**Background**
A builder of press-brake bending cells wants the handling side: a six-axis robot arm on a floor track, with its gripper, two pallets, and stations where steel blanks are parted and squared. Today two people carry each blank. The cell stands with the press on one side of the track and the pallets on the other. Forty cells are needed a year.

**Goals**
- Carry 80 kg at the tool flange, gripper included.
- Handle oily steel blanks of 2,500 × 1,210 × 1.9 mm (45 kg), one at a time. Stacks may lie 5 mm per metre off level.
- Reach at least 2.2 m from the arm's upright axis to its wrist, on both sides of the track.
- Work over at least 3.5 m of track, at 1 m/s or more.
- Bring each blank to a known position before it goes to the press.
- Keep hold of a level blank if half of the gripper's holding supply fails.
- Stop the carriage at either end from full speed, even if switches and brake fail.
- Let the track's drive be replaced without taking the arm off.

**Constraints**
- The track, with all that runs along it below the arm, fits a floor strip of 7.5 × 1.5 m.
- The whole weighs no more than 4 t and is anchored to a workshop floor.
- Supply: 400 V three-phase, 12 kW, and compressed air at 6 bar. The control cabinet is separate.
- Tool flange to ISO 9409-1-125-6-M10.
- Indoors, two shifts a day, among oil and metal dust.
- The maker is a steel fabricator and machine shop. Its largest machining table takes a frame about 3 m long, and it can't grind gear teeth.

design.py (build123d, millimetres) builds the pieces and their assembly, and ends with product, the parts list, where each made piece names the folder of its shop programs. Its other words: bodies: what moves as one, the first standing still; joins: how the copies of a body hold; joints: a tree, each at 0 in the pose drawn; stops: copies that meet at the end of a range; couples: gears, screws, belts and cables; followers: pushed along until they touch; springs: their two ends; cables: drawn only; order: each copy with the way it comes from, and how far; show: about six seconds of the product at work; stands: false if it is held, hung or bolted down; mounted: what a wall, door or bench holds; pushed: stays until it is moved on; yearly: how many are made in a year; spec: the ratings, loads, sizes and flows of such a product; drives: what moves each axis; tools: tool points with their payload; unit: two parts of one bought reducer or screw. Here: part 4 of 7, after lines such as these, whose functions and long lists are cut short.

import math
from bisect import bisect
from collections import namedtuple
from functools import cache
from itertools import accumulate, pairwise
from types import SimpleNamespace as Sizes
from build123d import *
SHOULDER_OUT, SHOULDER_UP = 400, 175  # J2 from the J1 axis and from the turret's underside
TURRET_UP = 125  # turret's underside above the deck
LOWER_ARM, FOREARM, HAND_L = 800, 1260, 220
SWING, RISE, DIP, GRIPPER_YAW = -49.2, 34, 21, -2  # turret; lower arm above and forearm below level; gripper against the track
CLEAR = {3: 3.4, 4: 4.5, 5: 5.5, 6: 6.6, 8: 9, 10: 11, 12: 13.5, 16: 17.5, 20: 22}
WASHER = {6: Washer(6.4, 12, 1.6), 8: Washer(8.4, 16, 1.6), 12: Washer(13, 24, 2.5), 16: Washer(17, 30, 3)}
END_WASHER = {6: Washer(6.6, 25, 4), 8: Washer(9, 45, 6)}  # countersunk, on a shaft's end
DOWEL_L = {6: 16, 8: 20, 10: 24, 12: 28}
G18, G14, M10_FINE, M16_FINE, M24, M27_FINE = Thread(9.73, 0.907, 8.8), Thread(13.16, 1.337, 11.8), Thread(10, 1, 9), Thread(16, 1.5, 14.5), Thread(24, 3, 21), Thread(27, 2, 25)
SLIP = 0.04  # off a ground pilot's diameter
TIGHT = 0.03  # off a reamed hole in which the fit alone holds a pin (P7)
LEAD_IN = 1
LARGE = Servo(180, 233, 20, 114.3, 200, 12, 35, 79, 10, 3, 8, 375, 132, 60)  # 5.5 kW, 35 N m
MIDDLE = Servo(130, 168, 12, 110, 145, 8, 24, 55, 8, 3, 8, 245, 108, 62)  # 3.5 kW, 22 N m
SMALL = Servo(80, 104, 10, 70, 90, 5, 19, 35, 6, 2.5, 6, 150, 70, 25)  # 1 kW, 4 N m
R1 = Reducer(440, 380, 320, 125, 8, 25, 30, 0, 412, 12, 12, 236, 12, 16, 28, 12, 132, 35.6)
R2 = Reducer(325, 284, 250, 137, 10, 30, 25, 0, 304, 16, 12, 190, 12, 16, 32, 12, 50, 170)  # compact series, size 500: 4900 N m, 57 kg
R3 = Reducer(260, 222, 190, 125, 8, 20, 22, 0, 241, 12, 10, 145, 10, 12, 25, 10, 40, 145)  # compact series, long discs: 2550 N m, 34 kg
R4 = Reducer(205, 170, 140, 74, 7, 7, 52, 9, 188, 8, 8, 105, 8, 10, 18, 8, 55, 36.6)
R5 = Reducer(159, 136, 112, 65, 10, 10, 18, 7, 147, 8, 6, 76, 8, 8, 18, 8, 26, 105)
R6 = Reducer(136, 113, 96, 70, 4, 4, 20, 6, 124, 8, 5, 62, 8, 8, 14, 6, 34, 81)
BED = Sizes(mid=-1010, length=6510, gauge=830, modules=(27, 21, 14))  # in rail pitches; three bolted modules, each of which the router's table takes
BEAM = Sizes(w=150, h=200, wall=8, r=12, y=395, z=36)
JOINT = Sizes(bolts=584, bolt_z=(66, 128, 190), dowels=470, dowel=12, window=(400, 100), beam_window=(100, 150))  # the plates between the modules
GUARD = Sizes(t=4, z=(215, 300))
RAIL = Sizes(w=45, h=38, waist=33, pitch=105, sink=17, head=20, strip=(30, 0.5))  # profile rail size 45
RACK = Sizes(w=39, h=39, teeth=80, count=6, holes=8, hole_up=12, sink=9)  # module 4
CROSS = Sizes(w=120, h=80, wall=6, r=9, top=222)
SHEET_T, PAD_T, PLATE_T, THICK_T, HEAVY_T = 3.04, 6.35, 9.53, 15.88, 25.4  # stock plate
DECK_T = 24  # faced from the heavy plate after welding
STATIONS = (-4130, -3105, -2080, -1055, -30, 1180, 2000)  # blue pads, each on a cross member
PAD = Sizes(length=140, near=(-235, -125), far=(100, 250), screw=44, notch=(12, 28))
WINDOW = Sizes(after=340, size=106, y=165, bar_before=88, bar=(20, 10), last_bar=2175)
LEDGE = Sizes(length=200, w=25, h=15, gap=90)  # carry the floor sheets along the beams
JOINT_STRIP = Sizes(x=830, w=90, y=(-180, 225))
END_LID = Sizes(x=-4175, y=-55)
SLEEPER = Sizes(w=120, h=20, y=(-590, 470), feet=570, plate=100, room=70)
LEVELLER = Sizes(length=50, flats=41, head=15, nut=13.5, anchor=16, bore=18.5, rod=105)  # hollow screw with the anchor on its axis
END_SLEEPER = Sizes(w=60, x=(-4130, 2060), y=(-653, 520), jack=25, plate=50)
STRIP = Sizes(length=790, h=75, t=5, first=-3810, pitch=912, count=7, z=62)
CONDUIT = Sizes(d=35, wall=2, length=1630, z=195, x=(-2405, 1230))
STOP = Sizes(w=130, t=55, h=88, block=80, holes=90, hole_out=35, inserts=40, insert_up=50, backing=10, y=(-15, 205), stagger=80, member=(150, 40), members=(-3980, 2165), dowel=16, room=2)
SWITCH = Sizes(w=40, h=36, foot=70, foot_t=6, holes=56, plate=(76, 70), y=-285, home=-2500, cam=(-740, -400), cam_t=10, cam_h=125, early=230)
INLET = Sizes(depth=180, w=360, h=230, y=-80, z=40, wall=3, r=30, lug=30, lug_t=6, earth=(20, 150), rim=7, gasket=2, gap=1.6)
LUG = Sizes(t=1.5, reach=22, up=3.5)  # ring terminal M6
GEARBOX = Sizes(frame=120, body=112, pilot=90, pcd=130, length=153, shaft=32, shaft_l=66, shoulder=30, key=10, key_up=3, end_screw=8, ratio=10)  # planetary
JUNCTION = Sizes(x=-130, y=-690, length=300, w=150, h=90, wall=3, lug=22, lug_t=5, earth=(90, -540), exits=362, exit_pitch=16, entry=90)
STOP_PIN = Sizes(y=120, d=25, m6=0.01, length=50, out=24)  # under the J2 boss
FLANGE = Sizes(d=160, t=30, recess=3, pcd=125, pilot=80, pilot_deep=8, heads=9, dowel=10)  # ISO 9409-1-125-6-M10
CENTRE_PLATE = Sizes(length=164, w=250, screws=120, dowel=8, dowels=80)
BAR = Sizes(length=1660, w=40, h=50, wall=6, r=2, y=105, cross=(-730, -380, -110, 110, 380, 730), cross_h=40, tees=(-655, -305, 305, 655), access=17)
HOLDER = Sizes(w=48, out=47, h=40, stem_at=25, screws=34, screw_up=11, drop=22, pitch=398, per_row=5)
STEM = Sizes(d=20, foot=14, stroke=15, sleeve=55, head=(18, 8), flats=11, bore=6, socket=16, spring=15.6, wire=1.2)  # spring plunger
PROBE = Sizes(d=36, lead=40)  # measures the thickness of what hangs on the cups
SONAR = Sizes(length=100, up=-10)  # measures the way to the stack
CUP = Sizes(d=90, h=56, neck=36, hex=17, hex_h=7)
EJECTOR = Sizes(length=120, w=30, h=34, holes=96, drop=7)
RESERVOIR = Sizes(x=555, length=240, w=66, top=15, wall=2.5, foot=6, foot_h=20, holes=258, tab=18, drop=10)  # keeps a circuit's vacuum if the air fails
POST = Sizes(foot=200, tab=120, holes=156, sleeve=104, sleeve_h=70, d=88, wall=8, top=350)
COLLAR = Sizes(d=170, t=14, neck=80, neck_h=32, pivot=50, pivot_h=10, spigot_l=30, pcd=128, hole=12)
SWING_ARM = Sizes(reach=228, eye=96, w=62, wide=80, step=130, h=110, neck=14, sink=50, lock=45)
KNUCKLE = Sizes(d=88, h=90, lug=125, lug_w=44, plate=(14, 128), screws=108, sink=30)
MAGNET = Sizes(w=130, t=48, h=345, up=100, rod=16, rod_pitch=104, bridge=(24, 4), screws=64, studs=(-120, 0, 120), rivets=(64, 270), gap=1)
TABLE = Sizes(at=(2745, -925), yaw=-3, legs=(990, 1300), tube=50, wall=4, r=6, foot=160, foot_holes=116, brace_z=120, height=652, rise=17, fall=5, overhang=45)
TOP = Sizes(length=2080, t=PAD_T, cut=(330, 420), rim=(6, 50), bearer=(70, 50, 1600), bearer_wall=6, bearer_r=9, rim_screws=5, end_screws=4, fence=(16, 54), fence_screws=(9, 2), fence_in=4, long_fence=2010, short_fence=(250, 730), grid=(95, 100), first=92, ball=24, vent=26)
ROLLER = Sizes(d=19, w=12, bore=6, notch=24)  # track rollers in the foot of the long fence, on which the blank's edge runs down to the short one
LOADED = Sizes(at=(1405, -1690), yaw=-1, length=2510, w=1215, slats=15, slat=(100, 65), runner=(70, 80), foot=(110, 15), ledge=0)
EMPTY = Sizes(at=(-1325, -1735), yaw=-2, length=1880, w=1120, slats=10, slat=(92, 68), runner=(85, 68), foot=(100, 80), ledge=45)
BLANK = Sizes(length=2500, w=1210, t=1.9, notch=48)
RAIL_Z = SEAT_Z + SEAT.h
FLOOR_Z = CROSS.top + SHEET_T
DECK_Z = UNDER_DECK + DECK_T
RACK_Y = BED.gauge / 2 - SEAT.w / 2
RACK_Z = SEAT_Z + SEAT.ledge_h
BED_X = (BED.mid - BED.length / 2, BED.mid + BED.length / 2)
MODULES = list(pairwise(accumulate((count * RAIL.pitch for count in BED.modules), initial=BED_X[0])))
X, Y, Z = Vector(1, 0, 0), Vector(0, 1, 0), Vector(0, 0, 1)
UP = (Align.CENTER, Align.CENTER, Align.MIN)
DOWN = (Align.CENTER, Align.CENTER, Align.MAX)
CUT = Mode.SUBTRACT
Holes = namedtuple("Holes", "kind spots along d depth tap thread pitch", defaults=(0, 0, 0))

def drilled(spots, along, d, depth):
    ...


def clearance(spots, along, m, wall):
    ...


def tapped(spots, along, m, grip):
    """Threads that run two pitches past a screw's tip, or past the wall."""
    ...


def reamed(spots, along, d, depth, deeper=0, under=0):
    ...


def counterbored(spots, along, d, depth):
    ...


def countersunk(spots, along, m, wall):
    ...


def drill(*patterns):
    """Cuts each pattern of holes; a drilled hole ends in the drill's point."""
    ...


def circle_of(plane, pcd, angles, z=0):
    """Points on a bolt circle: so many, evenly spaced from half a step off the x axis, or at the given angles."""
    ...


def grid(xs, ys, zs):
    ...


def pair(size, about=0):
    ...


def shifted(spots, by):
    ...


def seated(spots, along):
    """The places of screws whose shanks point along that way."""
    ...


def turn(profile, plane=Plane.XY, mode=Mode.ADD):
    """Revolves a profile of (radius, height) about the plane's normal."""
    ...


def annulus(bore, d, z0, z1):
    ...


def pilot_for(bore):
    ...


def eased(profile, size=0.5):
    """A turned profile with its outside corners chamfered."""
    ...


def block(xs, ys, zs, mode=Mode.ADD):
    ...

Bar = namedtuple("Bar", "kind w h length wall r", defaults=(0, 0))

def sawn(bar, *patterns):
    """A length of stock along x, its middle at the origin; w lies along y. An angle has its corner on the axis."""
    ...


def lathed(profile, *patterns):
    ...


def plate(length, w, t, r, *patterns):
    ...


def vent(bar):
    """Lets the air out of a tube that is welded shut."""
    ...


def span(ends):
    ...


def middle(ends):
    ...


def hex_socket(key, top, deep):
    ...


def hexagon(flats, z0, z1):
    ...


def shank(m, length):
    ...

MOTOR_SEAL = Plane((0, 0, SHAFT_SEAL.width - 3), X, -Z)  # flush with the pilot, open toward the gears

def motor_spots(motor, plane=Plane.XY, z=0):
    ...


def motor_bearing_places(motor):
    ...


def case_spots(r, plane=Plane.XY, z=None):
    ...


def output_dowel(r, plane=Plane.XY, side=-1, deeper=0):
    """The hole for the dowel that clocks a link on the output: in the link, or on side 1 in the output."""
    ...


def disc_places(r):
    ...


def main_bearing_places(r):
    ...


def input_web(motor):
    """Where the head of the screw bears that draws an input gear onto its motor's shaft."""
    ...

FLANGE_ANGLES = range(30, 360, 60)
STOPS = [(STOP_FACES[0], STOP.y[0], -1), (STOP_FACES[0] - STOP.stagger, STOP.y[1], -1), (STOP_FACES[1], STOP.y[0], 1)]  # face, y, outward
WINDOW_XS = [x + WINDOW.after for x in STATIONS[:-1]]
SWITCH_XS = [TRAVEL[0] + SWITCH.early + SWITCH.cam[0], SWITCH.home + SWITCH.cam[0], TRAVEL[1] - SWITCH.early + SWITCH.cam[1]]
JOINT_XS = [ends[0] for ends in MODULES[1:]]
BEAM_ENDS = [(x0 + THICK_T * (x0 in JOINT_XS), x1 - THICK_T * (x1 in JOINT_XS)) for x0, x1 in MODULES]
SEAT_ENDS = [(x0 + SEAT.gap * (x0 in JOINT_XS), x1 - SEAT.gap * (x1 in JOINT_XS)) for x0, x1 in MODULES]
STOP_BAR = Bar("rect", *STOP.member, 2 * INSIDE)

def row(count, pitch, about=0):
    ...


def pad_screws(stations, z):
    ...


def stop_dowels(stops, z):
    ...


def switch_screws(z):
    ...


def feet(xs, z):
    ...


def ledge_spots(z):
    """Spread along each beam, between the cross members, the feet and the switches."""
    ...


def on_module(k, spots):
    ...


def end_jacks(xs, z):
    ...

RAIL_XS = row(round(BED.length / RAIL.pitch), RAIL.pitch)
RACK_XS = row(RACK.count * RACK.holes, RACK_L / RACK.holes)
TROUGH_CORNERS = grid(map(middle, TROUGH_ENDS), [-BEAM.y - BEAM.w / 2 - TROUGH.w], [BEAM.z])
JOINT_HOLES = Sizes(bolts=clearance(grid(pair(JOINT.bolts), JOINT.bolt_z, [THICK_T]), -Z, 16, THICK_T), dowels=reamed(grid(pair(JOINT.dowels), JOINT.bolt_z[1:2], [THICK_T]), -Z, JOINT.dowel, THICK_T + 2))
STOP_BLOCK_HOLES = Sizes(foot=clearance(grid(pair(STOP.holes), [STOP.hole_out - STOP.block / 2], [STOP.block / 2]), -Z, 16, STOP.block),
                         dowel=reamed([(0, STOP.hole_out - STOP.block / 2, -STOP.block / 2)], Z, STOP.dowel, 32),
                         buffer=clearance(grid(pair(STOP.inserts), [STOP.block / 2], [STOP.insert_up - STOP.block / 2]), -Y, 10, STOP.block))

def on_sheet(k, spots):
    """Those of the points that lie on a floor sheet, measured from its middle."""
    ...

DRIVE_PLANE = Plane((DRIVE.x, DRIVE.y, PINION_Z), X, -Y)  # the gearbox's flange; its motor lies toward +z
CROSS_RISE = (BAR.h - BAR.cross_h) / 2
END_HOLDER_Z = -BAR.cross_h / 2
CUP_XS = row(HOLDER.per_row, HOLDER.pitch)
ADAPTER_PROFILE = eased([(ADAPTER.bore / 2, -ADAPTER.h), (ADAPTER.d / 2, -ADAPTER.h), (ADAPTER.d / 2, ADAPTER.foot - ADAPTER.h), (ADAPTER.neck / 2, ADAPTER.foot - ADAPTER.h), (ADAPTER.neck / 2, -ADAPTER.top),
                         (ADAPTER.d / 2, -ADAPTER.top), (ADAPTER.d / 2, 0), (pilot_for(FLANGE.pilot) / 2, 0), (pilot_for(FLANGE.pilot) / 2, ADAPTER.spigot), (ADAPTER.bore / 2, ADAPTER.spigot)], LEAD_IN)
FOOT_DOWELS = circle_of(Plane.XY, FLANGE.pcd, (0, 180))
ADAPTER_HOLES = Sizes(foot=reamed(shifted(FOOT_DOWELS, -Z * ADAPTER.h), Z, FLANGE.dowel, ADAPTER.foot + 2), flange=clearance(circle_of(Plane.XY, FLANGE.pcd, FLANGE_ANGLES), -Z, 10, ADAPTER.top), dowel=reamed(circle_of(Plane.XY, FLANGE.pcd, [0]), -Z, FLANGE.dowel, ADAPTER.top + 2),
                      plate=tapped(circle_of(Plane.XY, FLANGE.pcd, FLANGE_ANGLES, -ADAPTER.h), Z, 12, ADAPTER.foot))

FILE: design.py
def make_adapter():
    """The key reaches the flange's screws through the threads of the foot."""
    return lathed(ADAPTER_PROFILE, *vars(ADAPTER_HOLES).values())


CENTRE_HOLES = Sizes(foot=reamed(FOOT_DOWELS, Z, FLANGE.dowel, THICK_T + 2), dowels=reamed(grid(pair(CENTRE_PLATE.dowels), [-BAR.y], [0]), Z, CENTRE_PLATE.dowel, THICK_T + 2, under=TIGHT),
                     adapter=clearance(circle_of(Plane.XY, FLANGE.pcd, FLANGE_ANGLES, THICK_T), -Z, 12, THICK_T), bars=tapped(grid(pair(CENTRE_PLATE.screws), pair(2 * BAR.y), [0]), Z, 8, THICK_T))


def make_centre_plate():
    return plate(CENTRE_PLATE.length, CENTRE_PLATE.w, THICK_T, 12, *vars(CENTRE_HOLES).values())


GRIPPER_BAR = Bar("box", BAR.w, BAR.h, BAR.length, BAR.wall, BAR.r)
CROSS_PIECE = Bar("rect", BAR.w, BAR.cross_h, 2 * BAR.y - BAR.w)


def holder_spots(xs, y, z):
    return grid([x for at in xs for x in pair(HOLDER.screws, at)], [y], [z + HOLDER.screw_up])


BAR_HOLES = Sizes(  # the outer face looks toward -y
    access=drilled(grid(BAR.cross, [-BAR.w / 2], [CROSS_RISE]), Y, BAR.access, BAR.wall + 1), cross=clearance(grid(BAR.cross, [BAR.w / 2], [CROSS_RISE]), -Y, 10, BAR.wall),
    holders=tapped(holder_spots(CUP_XS, -BAR.w / 2, -HOLDER.drop), Y, 5, BAR.wall), tees=tapped(grid(BAR.tees, [0], [BAR.h / 2]), -Z, 5, BAR.wall),
    reservoir=tapped(grid([x for at in pair(2 * RESERVOIR.x) for x in pair(RESERVOIR.holes, at)], [BAR.w / 2], [-RESERVOIR.drop]), -Y, 5, BAR.wall),  # on either half, so that both bars are alike
    ejector=tapped(grid(pair(EJECTOR.holes), [BAR.w / 2], [-EJECTOR.drop]), -Y, 5, BAR.wall), plate=clearance(grid(pair(CENTRE_PLATE.screws), [0], [BAR.h / 2]), -Z, 8, BAR.wall),
    dowels=reamed(grid(pair(CENTRE_PLATE.dowels), [0], [BAR.h / 2]), -Z, CENTRE_PLATE.dowel, BAR.wall + 2), plate_access=drilled(grid(pair(CENTRE_PLATE.screws), [0], [-BAR.h / 2]), Z, BAR.access - 2, BAR.wall + 1))
CROSS_PIECE_THREADS = [tapped([(end * CROSS_PIECE.length / 2, 0, 0)], X * -end, 10, 20) for end in (-1, 1)]
END_HOLDER_THREADS = tapped(holder_spots([0], -BAR.w / 2, END_HOLDER_Z), Y, 5, 8)


def make_gripper_bar():
    return sawn(GRIPPER_BAR, *vars(BAR_HOLES).values())


def make_cross_bar():
    return sawn(CROSS_PIECE, *CROSS_PIECE_THREADS)


def make_end_cross_bar():
    return sawn(CROSS_PIECE, *CROSS_PIECE_THREADS, END_HOLDER_THREADS)


HOLDER_BAR = Bar("rect", HOLDER.out, HOLDER.h, HOLDER.w)
STEM_Y = HOLDER.out / 2 - HOLDER.stem_at
HOLDER_HOLES = Sizes(screws=clearance(holder_spots([0], -HOLDER.out / 2, 0), Y, 5, HOLDER.out), set=tapped([(0, -HOLDER.out / 2, -HOLDER.h / 5)], Y, 8, HOLDER.out - HOLDER.stem_at - STEM.d / 2),
                     stem=reamed([(0, STEM_Y, HOLDER.h / 2)], -Z, STEM.d, HOLDER.h + 2))


def make_cup_holder():
    return sawn(HOLDER_BAR, *vars(HOLDER_HOLES).values())


STEM_L = STEM.foot + STEM.stroke + STEM.sleeve + STEM.head[1]
SLEEVE_Z = STEM.foot + STEM.stroke
STEM_THREADS = [Holes("tap", [Z * z], along, size.drill, deep, size.d, deep, size.pitch) for z, along, size, deep in ((0, Z, G14, 11), (STEM_L, -Z, G18, 5.5))]


def make_cup_stem():
    """The plunger's hollow rod, drawn out as far as its head lets it; it gives 15 mm to a stack that lies askew."""
    with BuildPart() as stem:
        hexagon(STEM.flats, STEM.foot, STEM_L - STEM.head[1])
        turn(eased(annulus(0, STEM.d, 0, STEM.foot)))
        turn(eased(annulus(0, STEM.head[0], STEM_L - STEM.head[1], STEM_L)))
        Hole(STEM.bore / 2)
        drill(*STEM_THREADS)
    return stem.part


def make_stem_sleeve():
    with BuildPart() as sleeve:
        turn(eased(annulus(0, pilot_for(STEM.d), SLEEVE_Z, SLEEVE_Z + STEM.sleeve)))
        turn(annulus(0, STEM.spring + 0.6, SLEEVE_Z, SLEEVE_Z + STEM.socket), mode=CUT)
        hex_socket(STEM.flats + 0.1, STEM_L, STEM_L)
    return sleeve.part


def make_stem_spring():
    return lathed(annulus(STEM.spring - 2 * STEM.wire, STEM.spring, 0, STEM.stroke + STEM.socket))


def make_sheet_probe():
    """Screwed into a plunger in place of a cup; drawn from the face that bears on the stem."""
    with BuildPart() as probe:
        turn([(0, 10), (G14.d / 2 - 0.5, 10), (G14.d / 2, 9.5), (G14.d / 2, 0), (0, 0)])
        hexagon(CUP.hex, -CUP.hex_h, 0)
        turn(eased(annulus(0, PROBE.d, -CUP.hex_h - CUP.h, -CUP.hex_h), LEAD_IN))
    return probe.part


def make_height_sensor():
    return lathed(eased(annulus(0, pilot_for(STEM.d), SONAR.up, SONAR.up + SONAR.length), LEAD_IN))


def make_cup_nipple():
    """Drawn from the face that bears on the stem."""
    with BuildPart() as nipple:
        turn([(0, 10), (G14.d / 2 - 0.5, 10), (G14.d / 2, 9.5), (G14.d / 2, 0), (0, 0)])
        hexagon(CUP.hex, -CUP.hex_h, 0)
        turn(annulus(0, CUP.hex - 3, -CUP.hex_h - 12, -CUP.hex_h))
        Hole(STEM.bore / 2)
    return nipple.part


def make_cup():
    """A bell; z = 0 is its lip."""
    r, neck, h = CUP.d / 2, CUP.neck / 2, CUP.h
    with BuildPart() as cup:
        with BuildSketch(Plane.XZ):
            with BuildLine():
                Polyline((r - 3, 16), (r, 13), (r, 0), (r - 5, 0), (r - 8, 13))
                ThreePointArc((r - 8, 13), (r - 18, 31), (neck - 4, h - 12))
                Polyline((neck - 4, h - 12), (CUP.hex / 2 - 1.5, h - 12), (CUP.hex / 2 - 1.5, h), (neck, h), (neck + 2, h - 5))
                ThreePointArc((neck + 2, h - 5), (r - 12, 35), (r - 3, 16))
            make_face()
        revolve(axis=Axis.Z)
    return cup.part


FITTING = Sizes(d=12, up=13, reach=20, hose=6)  # push-in fittings


def fitting(thread, ways):
    with BuildPart() as piece:
        turn([*shank(thread, 5), (thread / 2, 0), (0, 0)])
        hexagon(FITTING.d + 1, 0, 5)
        turn(eased(annulus(0, FITTING.d, 5, FITTING.up + FITTING.d / 2 + 1), 2))
        for way in ways:
            turn(eased(annulus(0, FITTING.d - 1, 0, FITTING.reach)), Plane((0, 0, FITTING.up), z_dir=way))
        for way in ways:
            turn(annulus(0, FITTING.hose, -1, FITTING.reach), Plane((0, 0, FITTING.up), z_dir=way), CUT)
        if len(ways) == 1:
            turn(annulus(0, FITTING.hose - 1, -5, FITTING.up), mode=CUT)
    return piece.part


def make_elbow_fitting():
    return fitting(G18.d, [X])


def make_tee_fitting():
    return fitting(5, [X, -X, -Y])


def make_union_fitting():
    return fitting(5, [X, -X])


def make_ejector():
    """Its back lies at y = 0; its ports look down."""
    with BuildPart() as ejector:
        block(pair(EJECTOR.length), (0, EJECTOR.w), pair(EJECTOR.h))
        chamfer(ejector.edges().filter_by(Axis.X), 2)
        drill(clearance(grid(pair(EJECTOR.holes), [0], [0]), Y, 5, EJECTOR.w))
    return ejector.part


def make_reservoir():
    """Its back lies at y = 0, and z = 0 is the line of its screws; the ports at both ends of its top are left out."""
    r, low = RESERVOIR, RESERVOIR.top - RESERVOIR.w
    with BuildPart() as reservoir:
        block(pair(r.holes + r.tab), (0, r.foot), pair(r.foot_h))
        block(pair(r.length), (0, r.w), (low, r.top))
        block(pair(r.length - 2 * r.wall), (r.wall, r.w - r.wall), (low + r.wall, r.top - r.wall), CUT)
        drill(clearance(grid(pair(r.holes), [0], [0]), Y, 5, r.foot))
    return reservoir.part


def make_blank():
    with BuildPart() as blank:
        with BuildSketch():
            Rectangle(BLANK.length, BLANK.w)
            with GridLocations(BLANK.length, BLANK.w, 2, 2):
                RectangleRounded(2 * BLANK.notch, 2 * BLANK.notch, 2, mode=CUT)
        extrude(amount=BLANK.t)
    return blank.part


# ---------------------------------------------------------------- Separators
POST_FOOT_HOLES = clearance(circle_of(Plane.XY, POST.holes, 4, HEAVY_T), -Z, 12, HEAVY_T)
SLEEVE_BAR = Bar("tube", POST.sleeve, POST.sleeve, POST.sleeve_h, (POST.sleeve - POST.d) / 2 - 0.5)
POST_BAR = Bar("tube", POST.d, POST.d, POST.top - HEAVY_T, POST.wall)
POST_THREADS = [tapped([Vector(POST_BAR.length / 2 - COLLAR.spigot_l / 2, 0, 0) - way * (POST.d / 2)], way, 8, POST.wall) for way in (-Y, Z)]


def make_post_foot():
    with BuildPart() as foot:
        with BuildSketch() as outline:
            Circle(POST.foot / 2)
            Rectangle(POST.tab, POST.tab, align=(Align.MIN, Align.CENTER))
            fillet(outline.vertices().group_by(Axis.X)[-1], 8)
        extrude(amount=HEAVY_T)
        drill(POST_FOOT_HOLES)
    return foot.part


def make_post_sleeve():
    return sawn(SLEEVE_BAR)


def make_post():
    return sawn(POST_BAR, *POST_THREADS)


COLLAR_TOP = COLLAR.t + COLLAR.neck_h
SPIGOT_D = POST.d - 2 * POST.wall - 0.6
COLLAR_PROFILE = eased([(0, -COLLAR.spigot_l), (SPIGOT_D / 2, -COLLAR.spigot_l), (SPIGOT_D / 2, 0), (COLLAR.d / 2, 0), (COLLAR.d / 2, COLLAR.t), (COLLAR.neck / 2, COLLAR.t), (COLLAR.neck / 2, COLLAR_TOP),
                        (pilot_for(COLLAR.pivot) / 2, COLLAR_TOP), (pilot_for(COLLAR.pivot) / 2, COLLAR_TOP + COLLAR.pivot_h - 1), (0, COLLAR_TOP + COLLAR.pivot_h - 1)], LEAD_IN)
COLLAR_HOLES = Sizes(clamp=tapped([(0, 0, COLLAR_TOP + COLLAR.pivot_h - 1)], -Z, 16, 30), ring=drilled(circle_of(Plane.XY, COLLAR.pcd, 6, COLLAR.t), -Z, COLLAR.hole, COLLAR.t + 1))


def make_collar():
    return lathed(COLLAR_PROFILE, *vars(COLLAR_HOLES).values())


SWING_HOLES = Sizes(screw=clearance([(0, 0, SWING_ARM.h)], -Z, 16, SWING_ARM.h), head=counterbored([(0, 0, SWING_ARM.h)], -Z, 26, SWING_ARM.sink),
                    pivot=counterbored([(0, 0, 0)], Z, COLLAR.pivot, COLLAR.pivot_h), knuckle=tapped([(SWING_ARM.reach, 0, 0)], Z, 16, 30),
                    lock=tapped([(-SWING_ARM.eye / 2, 0, SWING_ARM.lock)], X, 8, (SWING_ARM.eye - CLEAR[16]) / 2))


def make_swing_arm():
    a = SWING_ARM
    with BuildPart() as arm:
        with BuildSketch(Plane.XY.offset(a.neck)) as outline:
            Circle(a.eye / 2)
            Rectangle(a.reach, a.w, align=(Align.MIN, Align.CENTER))
            with Locations((a.reach, 0)):
                Circle(a.eye / 2)
            Polygon((a.step - a.wide + a.w, -a.w / 2), (a.step, -a.wide / 2), (a.reach, -a.wide / 2), (a.reach, a.wide / 2), (a.step, a.wide / 2), (a.step - a.wide + a.w, a.w / 2), align=None)
            fillet([v for v in outline.vertices() if 2 * round(abs(v.Y), 2) in (a.w, a.wide)], 12)
        extrude(amount=a.h - 2 * a.neck)
        with Locations((0, 0, 0), (a.reach, 0, 0)):
            Cylinder(a.eye / 2, a.h, align=UP)
        drill(*vars(SWING_HOLES).values())
    return arm.part


def magnet_screws(x):
    return grid([x], pair(KNUCKLE.screws), [-KNUCKLE.h / 2])


KNUCKLE_HOLES = Sizes(screw=clearance([(0, 0, -KNUCKLE.h)], Z, 16, KNUCKLE.h), head=counterbored([(0, 0, -KNUCKLE.h)], Z, 26, KNUCKLE.sink), magnet=clearance(magnet_screws(KNUCKLE.lug), -X, 8, KNUCKLE.plate[0]))
MAGNET_THREADS = tapped(magnet_screws(KNUCKLE.lug), X, 8, 16)


def make_knuckle():
    k = KNUCKLE
    with BuildPart() as knuckle:
        with BuildSketch() as outline:
            Circle(k.d / 2)
            Rectangle(k.lug, k.lug_w, align=(Align.MIN, Align.CENTER))
            with Locations((k.lug, 0)):
                Rectangle(*k.plate, align=(Align.MAX, Align.CENTER))
            fillet([v for v in outline.vertices() if abs(abs(v.Y) - k.lug_w / 2) < 0.01], 12)
        extrude(amount=-k.h)
        drill(*vars(KNUCKLE_HOLES).values())
    return knuckle.part


MAGNET_FACE = KNUCKLE.lug + MAGNET.t
BRIDGE_THREADS = tapped(grid([MAGNET_FACE - MAGNET.bridge[0] / 2], pair(MAGNET.screws), [MAGNET.up]), -Z, 6, 8)


def make_magnet():
    """Drawn on the knuckle; it reaches below the pallet's top, so that it fans the last blanks too."""
    m = MAGNET
    with BuildPart() as magnet:
        block((KNUCKLE.lug, MAGNET_FACE), pair(m.w), (m.up - m.h, m.up))
        chamfer(magnet.edges(), 3)
        with Locations(*(Plane(spot, z_dir=X) for spot in grid([MAGNET_FACE], pair(m.rivets[0]), pair(m.rivets[1], m.up - m.h / 2)))):
            Cone(5, 3, 1.5, align=UP)  # rivets of the face plate
        drill(MAGNET_THREADS, BRIDGE_THREADS)
    return magnet.part


def make_magnet_rods():
    """The stainless wear rods, with the bridge over the magnet's top that joins them."""
    m = MAGNET
    with BuildPart() as rods:
        with Locations(*grid([MAGNET_FACE + m.rod / 2], pair(m.rod_pitch), [m.up + m.bridge[1]])):
            Cylinder(m.rod / 2, m.h + m.bridge[1], align=DOWN)
        block((MAGNET_FACE - m.bridge[0], MAGNET_FACE + m.rod / 2), pair(m.rod_pitch + m.rod / 2), (m.up, m.up + m.bridge[1]))
        with Locations(*grid([MAGNET_FACE + 3], pair(m.rod_pitch + m.rod), [m.up - m.h / 2 + z for z in m.studs])):
            Box(6, 10, 10)
        drill(clearance(BRIDGE_THREADS.spots, Z, 6, m.bridge[1]))
    return rods.part


# ---------------------------------------------------------------- Squaring table; its frame is drawn from the first leg
TOP_NORMAL = Vector(-math.tan(math.radians(TABLE.rise)), math.tan(math.radians(TABLE.fall)), 1).normalized()
TOP_ALONG = Vector(0, 1, -math.tan(math.radians(TABLE.fall))).normalized()
BEARER_X = TOP.rim[0] + TOP.bearer[0] / 2
TOP_PLANE = Plane(Plane((0, 0, TABLE.height), TOP_ALONG.cross(TOP_NORMAL), TOP_NORMAL).from_local_coords((-BEARER_X, -TABLE.overhang, -TOP.t)), TOP_ALONG.cross(TOP_NORMAL), TOP_NORMAL)  # the sheet's underside
TOP_W = round(TABLE.legs[0] / math.cos(math.radians(TABLE.rise))) + 2 * BEARER_X
LEG_SPOTS = grid((0, TABLE.legs[0]), (0, TABLE.legs[1]), [0])
LEG_CUT = TOP_PLANE.offset(-TOP.bearer[1])
BRACE_BARS = [Bar("box", TABLE.tube, TABLE.tube, legs - TABLE.tube, TABLE.wall, TABLE.r) for legs in TABLE.legs]
BEARER_BAR = Bar("box", *TOP.bearer, TOP.bearer_wall, TOP.bearer_r)
RIM_SCREW_XS = row(TOP.rim_screws, (TOP.bearer[2] - 200) / (TOP.rim_screws - 1))
BEARER_THREADS = tapped(grid(RIM_SCREW_XS, [TOP.bearer[0] / 2], [0]), -Y, 6, TOP.bearer_wall)
END_BEARER_BAR = Bar("box", TABLE.tube, TABLE.tube, TOP_W - 2 * BEARER_X - TOP.bearer[0], TABLE.wall, TABLE.r)
END_SCREW_XS = row(TOP.end_screws, END_BEARER_BAR.length // TOP.end_screws)
END_BEARER_THREADS = tapped(grid(END_SCREW_XS, [-TABLE.tube / 2], [0]), Y, 6, TABLE.wall)
FOOT_SPOTS = grid(pair(TABLE.foot_holes), pair(TABLE.foot_holes), [HEAVY_T])
TABLE_FOOT_HOLES = Sizes(levelling=tapped(FOOT_SPOTS[1:3], -Z, 12, HEAVY_T), anchors=clearance(FOOT_SPOTS[::3], -Z, 12, HEAVY_T))


def leg_length(k):
    """From the foot to the bearer, along the leg's axis."""
    return (LEG_CUT.origin - LEG_SPOTS[k]).dot(TOP_NORMAL) / TOP_NORMAL.Z - HEAVY_T


def table_leg(k):
    with BuildPart() as leg:
        with BuildSketch():
            RectangleRounded(TABLE.tube, TABLE.tube, TABLE.r)
            RectangleRounded(TABLE.tube - 2 * TABLE.wall, TABLE.tube - 2 * TABLE.wall, TABLE.r - TABLE.wall, mode=CUT)
        extrude(amount=leg_length(k) + TABLE.tube)
        split(bisect_by=Plane((0, 0, leg_length(k)), z_dir=TOP_NORMAL), keep=Keep.BOTTOM)
        drill(LEG_VENT)
    return leg.part


LEG_VENT = drilled([(0, TABLE.tube / 2, 2 * TABLE.brace_z)], -Y, 5, TABLE.wall + 1)


def make_near_low_leg():
    return table_leg(0)


def make_far_low_leg():
    return table_leg(1)


def make_near_high_leg():
    return table_leg(2)


def make_far_high_leg():
    return table_leg(3)


def make_table_foot():
    return plate(TABLE.foot, TABLE.foot, HEAVY_T, 10, *vars(TABLE_FOOT_HOLES).values())


def make_short_brace():
    return sawn(BRACE_BARS[0], vent(BRACE_BARS[0]))


def make_long_brace():
    return sawn(BRACE_BARS[1], vent(BRACE_BARS[1]))


def make_bearer():
    return sawn(BEARER_BAR, BEARER_THREADS)


def make_end_bearer():
    return sawn(END_BEARER_BAR, END_BEARER_THREADS)


TOP_CORNERS = [Vector(0, 0), Vector(TOP_W, 0), Vector(TOP_W, TOP.length - TOP.cut[1]), Vector(TOP_W - TOP.cut[0], TOP.length), Vector(0, TOP.length)]
TOP_EDGES = list(zip(TOP_CORNERS, TOP_CORNERS[1:] + TOP_CORNERS[:1]))
BEARER_Y = TOP.rim[0] + TOP.bearer[2] / 2
FENCE_BARS = [Bar("rect", *TOP.fence, length) for length in (TOP.long_fence, span(TOP.short_fence))]
FENCE_PLACES = [Pos(TOP.fence_in + TOP.fence[0] / 2, TOP.long_fence / 2, TOP.t + TOP.fence[1] / 2) * Rot(0, 0, 90),
                Pos(middle(TOP.short_fence), TOP.length - TOP.fence_in - TOP.fence[0] / 2, TOP.t + TOP.fence[1] / 2)]
FENCE_HOLES = [countersunk(grid(row(count, (bar.length - 80) / (count - 1)), [0], [bar.h / 2]), -Z, 6, bar.h) for bar, count in zip(FENCE_BARS, TOP.fence_screws)]
ROLLER_SPOTS = shifted(FENCE_HOLES[0].spots, -Z * TOP.fence[1])
ROLLER_ROOM = WASHER[6].t + ROLLER.w
FENCE_SCREWS = [(place * Pos(spot)).position for place, holes in zip(FENCE_PLACES, FENCE_HOLES) for spot in holes.spots]
# Ball units lie in a full row along the long fence and in slanting rows from it. Some of the close holes on the high side hold one too; the rest let the air out from under a falling blank.
BALL_CELLS = [(i, j) for i in range(5) for j in range(20) if i == 0 or (i + j) % 2 and i + j > 3 or (i, j) == (1, 1)]
CLOSE_CELLS = [(i, j) for i in range(6) for j in range(27) if (i == 5 and j != 5) or (j in (0, 4, 7, 9, 14) and i > (j == 14) * 2) or (i in (1, 3) and 17 < j < 25) or (i == 0 and 7 < j < 11)]
HIGH_BALL_CELLS = [(i, j) for i, j in CLOSE_CELLS if (i == 5 and j % 3 == 2) or (i == 2 and j < 10) or (i == 1 and j in (18, 21, 24)) or (i, j) == (3, 14)]
close_spot = lambda i, j: Vector(TOP_W - 460 + i * 62, 70 + j * 55, 0)
BALL_SPOTS = [*(Vector(TOP.first + i * TOP.grid[0], TOP.first + j * TOP.grid[1], TOP.t) for i, j in (*BALL_CELLS, (5, 18), (6, 19), (6, 17), (7, 18), (7, 16), (8, 15))), *(close_spot(*cell) + Z * TOP.t for cell in HIGH_BALL_CELLS)]
VENT_SPOTS = [close_spot(*cell) for cell in CLOSE_CELLS if cell not in HIGH_BALL_CELLS]
TOP_HOLES = Sizes(balls=reamed(BALL_SPOTS, -Z, TOP.ball, TOP.t + 2), fences=tapped(shifted(FENCE_SCREWS, -Z * TOP.fence[1]), -Z, 6, TOP.t))


def make_table_top():
    with BuildPart() as top:
        with BuildSketch():
            Polygon(*TOP_CORNERS, align=None)
            with Locations(*VENT_SPOTS):
                Circle(TOP.vent / 2, mode=CUT)
        extrude(amount=TOP.t)
        drill(*vars(TOP_HOLES).values())
    return top.part


def rim_mitres(k):
    """Half the turn of the outline at each end of an edge."""
    ways = [(q - p) for p, q in TOP_EDGES]
    return [ways[a].get_angle(ways[b]) / 2 for a, b in ((k - 1, k), (k, (k + 1) % len(ways)))]


def rim_holes(k):
    """The side rims and the near one are screwed to the bearers."""
    start, end = TOP_EDGES[k]
    xs = [abs(BEARER_Y + x - start.Y) for x in RIM_SCREW_XS] if k in (1, 4) else [TOP_W / 2 + x for x in END_SCREW_XS if k == 0]
    return clearance(grid(xs, [0], [-TOP.bearer[1] / 2]), Y, 6, TOP.rim[0])


def rim_stock(k):
    """The bar, a point on its axis, its ends on that axis, and their mitres."""
    (t, h), length, mitres = TOP.rim, (TOP_EDGES[k][1] - TOP_EDGES[k][0]).length, rim_mitres(k)
    start, end = (t / 2 * math.tan(math.radians(mitre)) for mitre in mitres)
    return Bar("rect", t, h, length), (0, t / 2, -h / 2), (start, length - end), *(round(mitre, 2) for mitre in mitres)


def table_rim(k):
    """Its outer face runs along x from the origin."""
    (t, h), length = TOP.rim, (TOP_EDGES[k][1] - TOP_EDGES[k][0]).length
    start, end = (t * math.tan(math.radians(mitre)) for mitre in rim_mitres(k))
    with BuildPart() as rim:
        with BuildSketch():
            Polygon((0, 0), (length, 0), (length - end, t), (start, t), align=None)
        extrude(amount=-h)
        drill(rim_holes(k))
    return rim.part


def make_near_table_rim():
    return table_rim(0)


def make_high_table_rim():
    return table_rim(1)


def make_corner_table_rim():
    return table_rim(2)


def make_far_table_rim():
    return table_rim(3)


def make_low_table_rim():
    return table_rim(4)


def make_long_fence():
    with BuildPart() as fence:
        add(sawn(FENCE_BARS[0], FENCE_HOLES[0]))
        with Locations(*ROLLER_SPOTS):
            Box(ROLLER.notch, TOP.fence[0], ROLLER_ROOM, align=UP, mode=CUT)
    return fence.part


def make_fence_roller():
    """The fence's screw clamps its inner ring; both rings are drawn as one."""
    with BuildPart() as roller:
        turn(annulus(ROLLER.bore + SLIP, WASHER[6].d, 0, ROLLER.w))
        turn(eased(annulus(WASHER[6].d - 2, ROLLER.d, 0.5, ROLLER.w - 0.5), 0.3))
    return roller.part


def make_short_fence():
    return sawn(FENCE_BARS[1], FENCE_HOLES[1])

def make_ball_unit():
    """Cup and ball as one, simplified; z = 0 is the underside of its rim."""
    with BuildPart() as unit:
        turn([(0, -11.5), (8, -11.5), (TOP.ball / 2 - 0.5, -7), (TOP.ball / 2 + 0.02, -5), (TOP.ball / 2 + 0.02, 0), (15.5, 0), (15.5, 2.8), (9, 5), (5, 8), (2.5, 9.5), (0, 9.5)])
    return unit.part


# ---------------------------------------------------------------- Pallets
def timbers(p):
    return Sizes(slat=Bar("rect", *p.slat, p.w), runner=Bar("rect", *p.runner, p.length), foot=Bar("rect", p.runner[0], p.foot[1], p.foot[0]), end=Bar("rect", *p.runner, (p.w - 3 * p.runner[0]) / 2))


def make_long_pallet_slat():
    return sawn(timbers(LOADED).slat)


def make_long_pallet_runner():
    return sawn(timbers(LOADED).runner)


def make_long_pallet_foot():
    return sawn(timbers(LOADED).foot)


def make_short_pallet_slat():
    return sawn(timbers(EMPTY).slat)


def make_short_pallet_runner():
    return sawn(timbers(EMPTY).runner)


def make_short_pallet_block():
    return sawn(timbers(EMPTY).foot)


def make_short_pallet_end():
    return sawn(timbers(EMPTY).end)


# ---------------------------------------------------------------- Where the links stand
Link = namedtuple("Link", "body frame")
CELL = Link("frame", Location())
CARRIAGE = Link("carriage", Location())
ON_DECK = Link("carriage", Pos(0, 0, DECK_Z))
LINK1 = Link("turret", ON_DECK.frame * Pos(0, 0, TURRET_UP) * Rot(0, 0, SWING))
LINK2 = Link("lower arm", LINK1.frame * Pos(SHOULDER_OUT, 0, SHOULDER_UP) * Rot(0, -RISE, 0))
LINK3 = Link("forearm", LINK2.frame * Pos(LOWER_ARM, 0, 0) * Rot(0, RISE + DIP, 0))
LINK4 = Link("wrist", LINK3.frame * Pos(FOREARM, 0, 0))
LINK5 = Link("hand", LINK4.frame * Rot(0, 90 - DIP, 0))
LINK6 = Link("gripper", Pos((LINK5.frame * Pos(HAND_L, 0, 0)).position) * Rot(0, 0, GRIPPER_YAW))
PLACES, BODIES, JOINS = {}, {}, []


def on(link, place, body=None):
    return Link(body or link.body, link.frame * (place.location if isinstance(place, Plane) else place))


def point(link, spot=(0, 0, 0)):
    return tuple(round(v, 3) for v in (link.frame * Pos(Vector(spot))).position)


def way(link, along):
    return tuple(round(v, 6) + 0 for v in (Location((0, 0, 0), link.frame.orientation) * Pos(Vector(along).normalized())).position)


def lay(name, link, places=(Location(),)):
    """Lays copies of a piece on a link, and gives their names."""
    laid = PLACES.setdefault(name, [])
    first = len(laid) + 1
    laid += [on(link, Pos(place) if isinstance(place, Vector) else place).frame for place in places]
    copies = [f"{name}-{k}" for k in range(first, len(laid) + 1)]
    BODIES.setdefault(link.body, []).extend(copies)
    return copies


def put(copies, link, side, travel):
    return {"put": copies, "from": way(link, side), "travel": travel}


def fit(name, link, places, side, travel):
    return put(lay(name, link, places), link, side, travel)


def group(name, steps, link, side, travel):
    return [{"group": name, "steps": steps}, put([f"@{name}"], link, side, travel)]


def screws(kind, m, length, link, spots, along):
    return fit(f"{kind} M{m}x{length}", link, seated(spots, along), -along, length + 2)


def into(holes, kind, m, length, link, over=0):
    """Screws in a pattern of holes; their heads bear so far before the holes' mouths."""
    return screws(kind, m, length, link, shifted(holes.spots, holes.along * -over), holes.along)


def then(step, link, move):
    """Adds a further move to the way out of a step."""
    return {"put": step["put"], "path": [[v * step["travel"] for v in step["from"]], [v * move.length for v in way(link, move)]]}


def sideways(holes, kind, m, length, link, over):
    """Screws round an axis that come in under an overhang, each from its own side."""
    return [then(into(holes._replace(spots=[spot]), kind, m, length, link, over), link, Vector(spot.X, spot.Y) * 1.5) for spot in holes.spots]


def join(how, step, *others):
    """Joins each copy of a step to the others that are given for it."""
    JOINS.extend([copy, other, how] for k, copy in enumerate(step["put"]) for given in others for other in [given[k] if isinstance(given, list) else given])
    return step


def servo(size, link, rotor):
    motor, name = SERVOS[size], f"{size} motor"
    return [*lay(f"{name} case", link), *lay(f"{name} stator", link), *lay(f"{name} brake", link), *lay(f"{name} encoder", link), *lay(f"{name} bearing", link, motor_bearing_places(motor)),
            *lay(f"{name} seal", link, [MOTOR_SEAL]), *lay(f"{name} rotor", rotor)]


def reducer(axis, case, output):
    r, name = REDUCERS[axis], f"{axis} reducer"
    return [*lay(f"{name} case", case), *lay(f"{name} bearing", case, main_bearing_places(r)), *lay(f"{name} seal", case, [Pos(0, 0, r.nose + 1)]), *lay(f"{name} O-ring", case),
            *lay(f"{name} output", output), *lay(f"{name} disc", output, disc_places(r))]


def case_screws(r, length, case):
    return screws(CAP, r.screw, length, case, case_spots(r, z=r.flange_at + r.sink), Z)


def motor_screws(motor, length, link):
    return screws(CAP, motor.screw, length, link, motor_spots(motor, z=motor.flange), -Z)


def geared_motor(axis, size, link, screw):
    """A motor with the reducer's input gear on its shaft."""
    motor, rotor = SERVOS[size], on(link, Location(), f"{axis} rotor")
    return [put(servo(size, link, rotor), link, Z, 10), fit(f"{axis} input gear", rotor, [Location()], -Z, motor.shaft_l), screws(CAP, motor.end_screw, screw, rotor, [Vector(0, 0, input_web(motor))], Z)]


def pinion_on(name, shaft, shoulder, length, screw, link):
    """Slid onto its key; the washer and screw draw it against the shaft's shoulder."""
    end, m = on(link, Pos(0, 0, -shoulder - length)), shaft.end_screw
    return [fit(name, end, HERE, -Z, length + 30), fit(f"End washer M{m}", end, HERE, -Z, 20), screws(SUNK, m, screw, end, [Z * -END_WASHER[m].t], Z)]


def clock(axis, output, link=None):
    """The dowel of a reducer's output. It is pressed into the output, or, where the case's rear plate keeps the anvil off that, into the link."""
    r = REDUCERS[axis]
    length = DOWEL_L[r.dowel]
    return join("press", fit(f"Dowel {r.dowel}x{length}", output, shifted(output_dowel(r).spots, -Z * length / 2), Z if link else -Z, length), link or f"{axis} reducer output-1")


def plugs(name, holes, link, sunk=0):
    return fit(name, link, seated(shifted(holes.spots, holes.along * sunk), holes.along), -holes.along, 12)


SERVOS = {"Large": LARGE, "Middle": MIDDLE, "Small": SMALL}
REDUCERS = {"J1": R1, "J2": R2, "J3": R3, "J4": R4, "J5": R5, "J6": R6}
CAP, PAINTED, BUTTON, SUNK, SET = "Cap screw", "Painted screw", "Button screw", "Countersunk screw", "Set screw"
PAINTED_WASHER = "Painted washer"  # between the screws of the wrist's flange and the cast aluminium
HERE, ACROSS, ABOUT = [Location()], Rot(0, 0, 90), Rot(0, 0, 180)
UPRIGHT = Rot(0, -90, 0)
STOP_DOWEL = f"Dowel {STOP_PIN.d}x{STOP_PIN.length}"
LOCATORS = ("Dowel 10x24", "Large diamond pin")


# ---------------------------------------------------------------- Order of assembly
# Screws of carriage, arm and gripper are class 12.9 and go in with thread-locking compound. The flat faces that close a grease room, and its plugs, take flange sealant. Neither is drawn
def earth(link):
    return [fit("Earth lug", link, HERE, Z, 10), screws(CAP, 6, 10, link, [Z * LUG.t], -Z)]


def build_module(k):
    """One of the bed's three weldments; its seats are milled and drilled as it stands."""
    end, (left, right) = ("Left", "Middle", "Right")[k], MODULES[k]
    here = lambda xs: [x for x in xs if left < x < right]
    beams = fit(("Beam", "Middle beam", "Right beam")[k], CELL, grid([middle(BEAM_ENDS[k])], pair(2 * BEAM.y), [BEAM.z + BEAM.h / 2]), Z, 250)
    near, far = beams["put"]
    between = lambda name, xs, y, z, side: join("weld", fit(name, CELL, [Pos(x, y, z) * ACROSS for x in here(xs)], side, 100), near, far)
    outer, strip_xs = BEAM.y + BEAM.w / 2, here(STRIP.first + n * STRIP.pitch for n in range(STRIP.count))
    sleepers = [between(name, xs, middle(ys), BEAM.z - SLEEPER.h / 2, -Z) for name, xs, ys in (("Sleeper", WINDOW_XS, SLEEPER.y), ("End sleeper", END_SLEEPER.x, END_SLEEPER.y))]
    ledges = on_module(k, ledge_spots(CROSS.top - LEDGE.h / 2))
    steps = [beams, *(join("weld", fit("Joint plate", CELL, [Plane.YZ.offset(x - THICK_T * (side > 0))], X * side, 30), near, far) for x, side in ((left, -1), (right, 1)) if x in JOINT_XS),
             between("Cross member", STATIONS, 0, CROSS.top - CROSS.h / 2, Z), *([between(f"{end} stop member", STOP.members, 0, CROSS.top - STOP_BAR.h / 2, Z)] if here(STOP.members) else []), *sleepers,
             join("weld", fit("Floor ledge", CELL, ledges, Z, 40), [far if spot.Y > 0 else near for spot in ledges]),
             join("weld", fit("Switch plate", CELL, grid(here(SWITCH_XS), [SWITCH.y], [CROSS.top - PLATE_T]), Z, 40), near),
             *(join("weld", fit(f"{name} seat", CELL, [Pos(middle(SEAT_ENDS[k]), y, RAIL_Z)], Z, 50), beam)
               for name, y, beam in zip((("Near", "Far left"), ("Near middle", "Far"), ("Near right", "Far right"))[k], pair(BED.gauge), (near, far))),
             join("weld", fit("Wear strip", CELL, grid(strip_xs, [-outer - STRIP.t / 2], [STRIP.z + STRIP.h / 2]), -Y, 30), near),
             join("weld", fit("Conduit", CELL, grid(here(CONDUIT.x), [-outer - CONDUIT.d / 2], [CONDUIT.z]), -Y, 50), near),
             join("weld", fit(("Trough", "Middle trough", "Right trough")[k], CELL, [TROUGH_CORNERS[k]], -Y, 150), *(copy for step in sleepers for copy in step["put"])),
             join("weld", fit(f"{end} guard", CELL, [Vector(middle(SEAT_ENDS[k]), outer + GUARD.t / 2, middle(GUARD.z))], Y, 20), far)]
    return group(f"{end.lower()} module", [step for step in steps if step["put"]], CELL, X, 450)


def build_bed():
    frame = build_module(0)
    for k, x in enumerate(JOINT_XS):
        joint = on(CELL, Plane.YZ.offset(x))
        frame += [join("press", fit("Dowel 12x28", joint, shifted(JOINT_HOLES.dowels.spots, -Z * (THICK_T + DOWEL_L[JOINT.dowel] / 2)), Z, 30), f"Joint plate-{2 * k + 1}"), *build_module(k + 1),
                  into(JOINT_HOLES.bolts, CAP, 16, 50, joint), fit("Nut M16", joint, seated(shifted(JOINT_HOLES.bolts.spots, -Z * 2 * THICK_T), Z), -Z, 25)]
    frame += [fit("Lock nut M20", CELL, end_jacks(END_SLEEPER.x, BEAM.z), Z, 30), screws("Jack screw", 20, 60, CELL, end_jacks(END_SLEEPER.x, THICK_T + 60), -Z),
              fit("Levelling nut", CELL, feet(WINDOW_XS, BEAM.z), Z, 30), fit("Levelling screw", CELL, feet(WINDOW_XS, PLATE_T), Z, LEVELLER.length)]
    top = PLATE_T + LEVELLER.length + LEVELLER.head
    anchors = [fit("Anchor rod", CELL, feet(WINDOW_XS, 0), Z, LEVELLER.rod), fit("Washer M16", CELL, feet(WINDOW_XS, top), Z, 40), fit("Nut M16", CELL, feet(WINDOW_XS, top + WASHER[16].t), Z, 40)]
    sheets = []
    for k, name in enumerate(("Left", "Middle", "Right")):
        sheet = on(CELL, Pos(middle(MODULES[k]), 0, CROSS.top))
        bars = on_sheet(k, grid([*(x - WINDOW.bar_before for x in WINDOW_XS), WINDOW.last_bar], pair(2 * WINDOW.y), [SHEET_T + WINDOW.bar[1] / 2]))
        steps = [fit(f"{name} floor sheet", sheet, HERE, Z, 10), join("weld", fit("Window bar", sheet, [Pos(spot) * ACROSS for spot in bars], Z, 20), f"{name} floor sheet-1")]
        extra = {0: ("End lid", END_LID.x, END_LID.y), 2: ("Joint strip", JOINT_STRIP.x, middle(JOINT_STRIP.y))}.get(k)
        if extra:
            steps.append(join("weld", fit(extra[0], CELL, [Vector(*extra[1:], FLOOR_Z)], Z, 20), f"{name} floor sheet-1"))
        sheets += group(f"{name.lower()} floor", steps, CELL, Z, 100)
    stops = []
    for k, (face, y, out) in enumerate(STOPS):
        stop = on(CELL, Pos(face + out * STOP.t, y, CROSS.top) * Rot(0, 0, -90 * out))
        block_at = on(stop, Pos(0, STOP.block / 2, STOP.block / 2))
        steps = [fit("Stop block", block_at, HERE, Z, 10), fit("Stop buffer", stop, HERE, -Y, 20), into(STOP_BLOCK_HOLES.buffer, CAP, 10, 90, block_at)]
        stops += [join("press", fit("Dowel 16x50", CELL, stop_dowels(STOPS[k:k + 1], CROSS.top - 20), Z, 30), f"{'Left' if out < 0 else 'Right'} stop member-1"),
                  *group(f"stop {k + 1}", steps, CELL, Z, 100), into(STOP_BLOCK_HOLES.foot, CAP, 16, 110, block_at)]
    rail_spots = grid([BED.mid], pair(BED.gauge), [RAIL_Z])
    return [fit("Floor plate", CELL, feet(WINDOW_XS, 0), Z, 20), fit("Foot plate", CELL, end_jacks(END_SLEEPER.x, 0), Z, 20), *group("bed", frame, CELL, Z, 50), *anchors,
            *sheets, screws(BUTTON, 6, 12, CELL, ledge_spots(FLOOR_Z), -Z),
            fit("Near pad", CELL, grid(STATIONS, [middle(PAD.near)], [FLOOR_Z]), Z, 20), fit("Far pad", CELL, grid(STATIONS, [middle(PAD.far)], [FLOOR_Z]), Z, 20),
            screws(BUTTON, 6, 16, CELL, pad_screws(STATIONS, FLOOR_Z + PAD_T), -Z),
            fit("Rail", CELL, rail_spots, Z, 50), screws(CAP, 12, 40, CELL, [spot + Vector(x, 0, RAIL.h - RAIL.sink) for spot in rail_spots for x in RAIL_XS], -Z),
            join("clamp", fit("Rail strip", CELL, shifted(rail_spots, Z * RAIL.h), Z, 10), ["Rail-1", "Rail-2"]),
            fit("Rack", CELL, [Vector(BED.mid, RACK_Y, RACK_Z)], Z, 80),
            then(fit(f"{CAP} M8x45", CELL, seated([Vector(BED.mid + x, RACK_Y - RACK.w + RACK.sink, RACK_Z + RACK.hole_up) for x in RACK_XS], Y), -Y, 60), CELL, Z * 100),
            *stops, fit("Limit switch", CELL, grid(SWITCH_XS, [SWITCH.y], [CROSS.top]), Z, 50), screws(CAP, 5, 12, CELL, switch_screws(CROSS.top + SWITCH.foot_t), -Z)]


DRIVE7 = on(CARRIAGE, DRIVE_PLANE)
MOTOR7 = on(DRIVE7, Pos(0, 0, GEARBOX.length))
LEFT_END, RIGHT_END = (on(CELL, Plane.YZ.offset(x)) for x in (BED_X[0] - THICK_T, BED_X[1]))
BED_EARTH, DECK_EARTH = on(LEFT_END, Plane((*INLET.earth, 0), -X, -Z)), on(ON_DECK, Plane((*JUNCTION.earth, -DECK_T), -X, -Z))
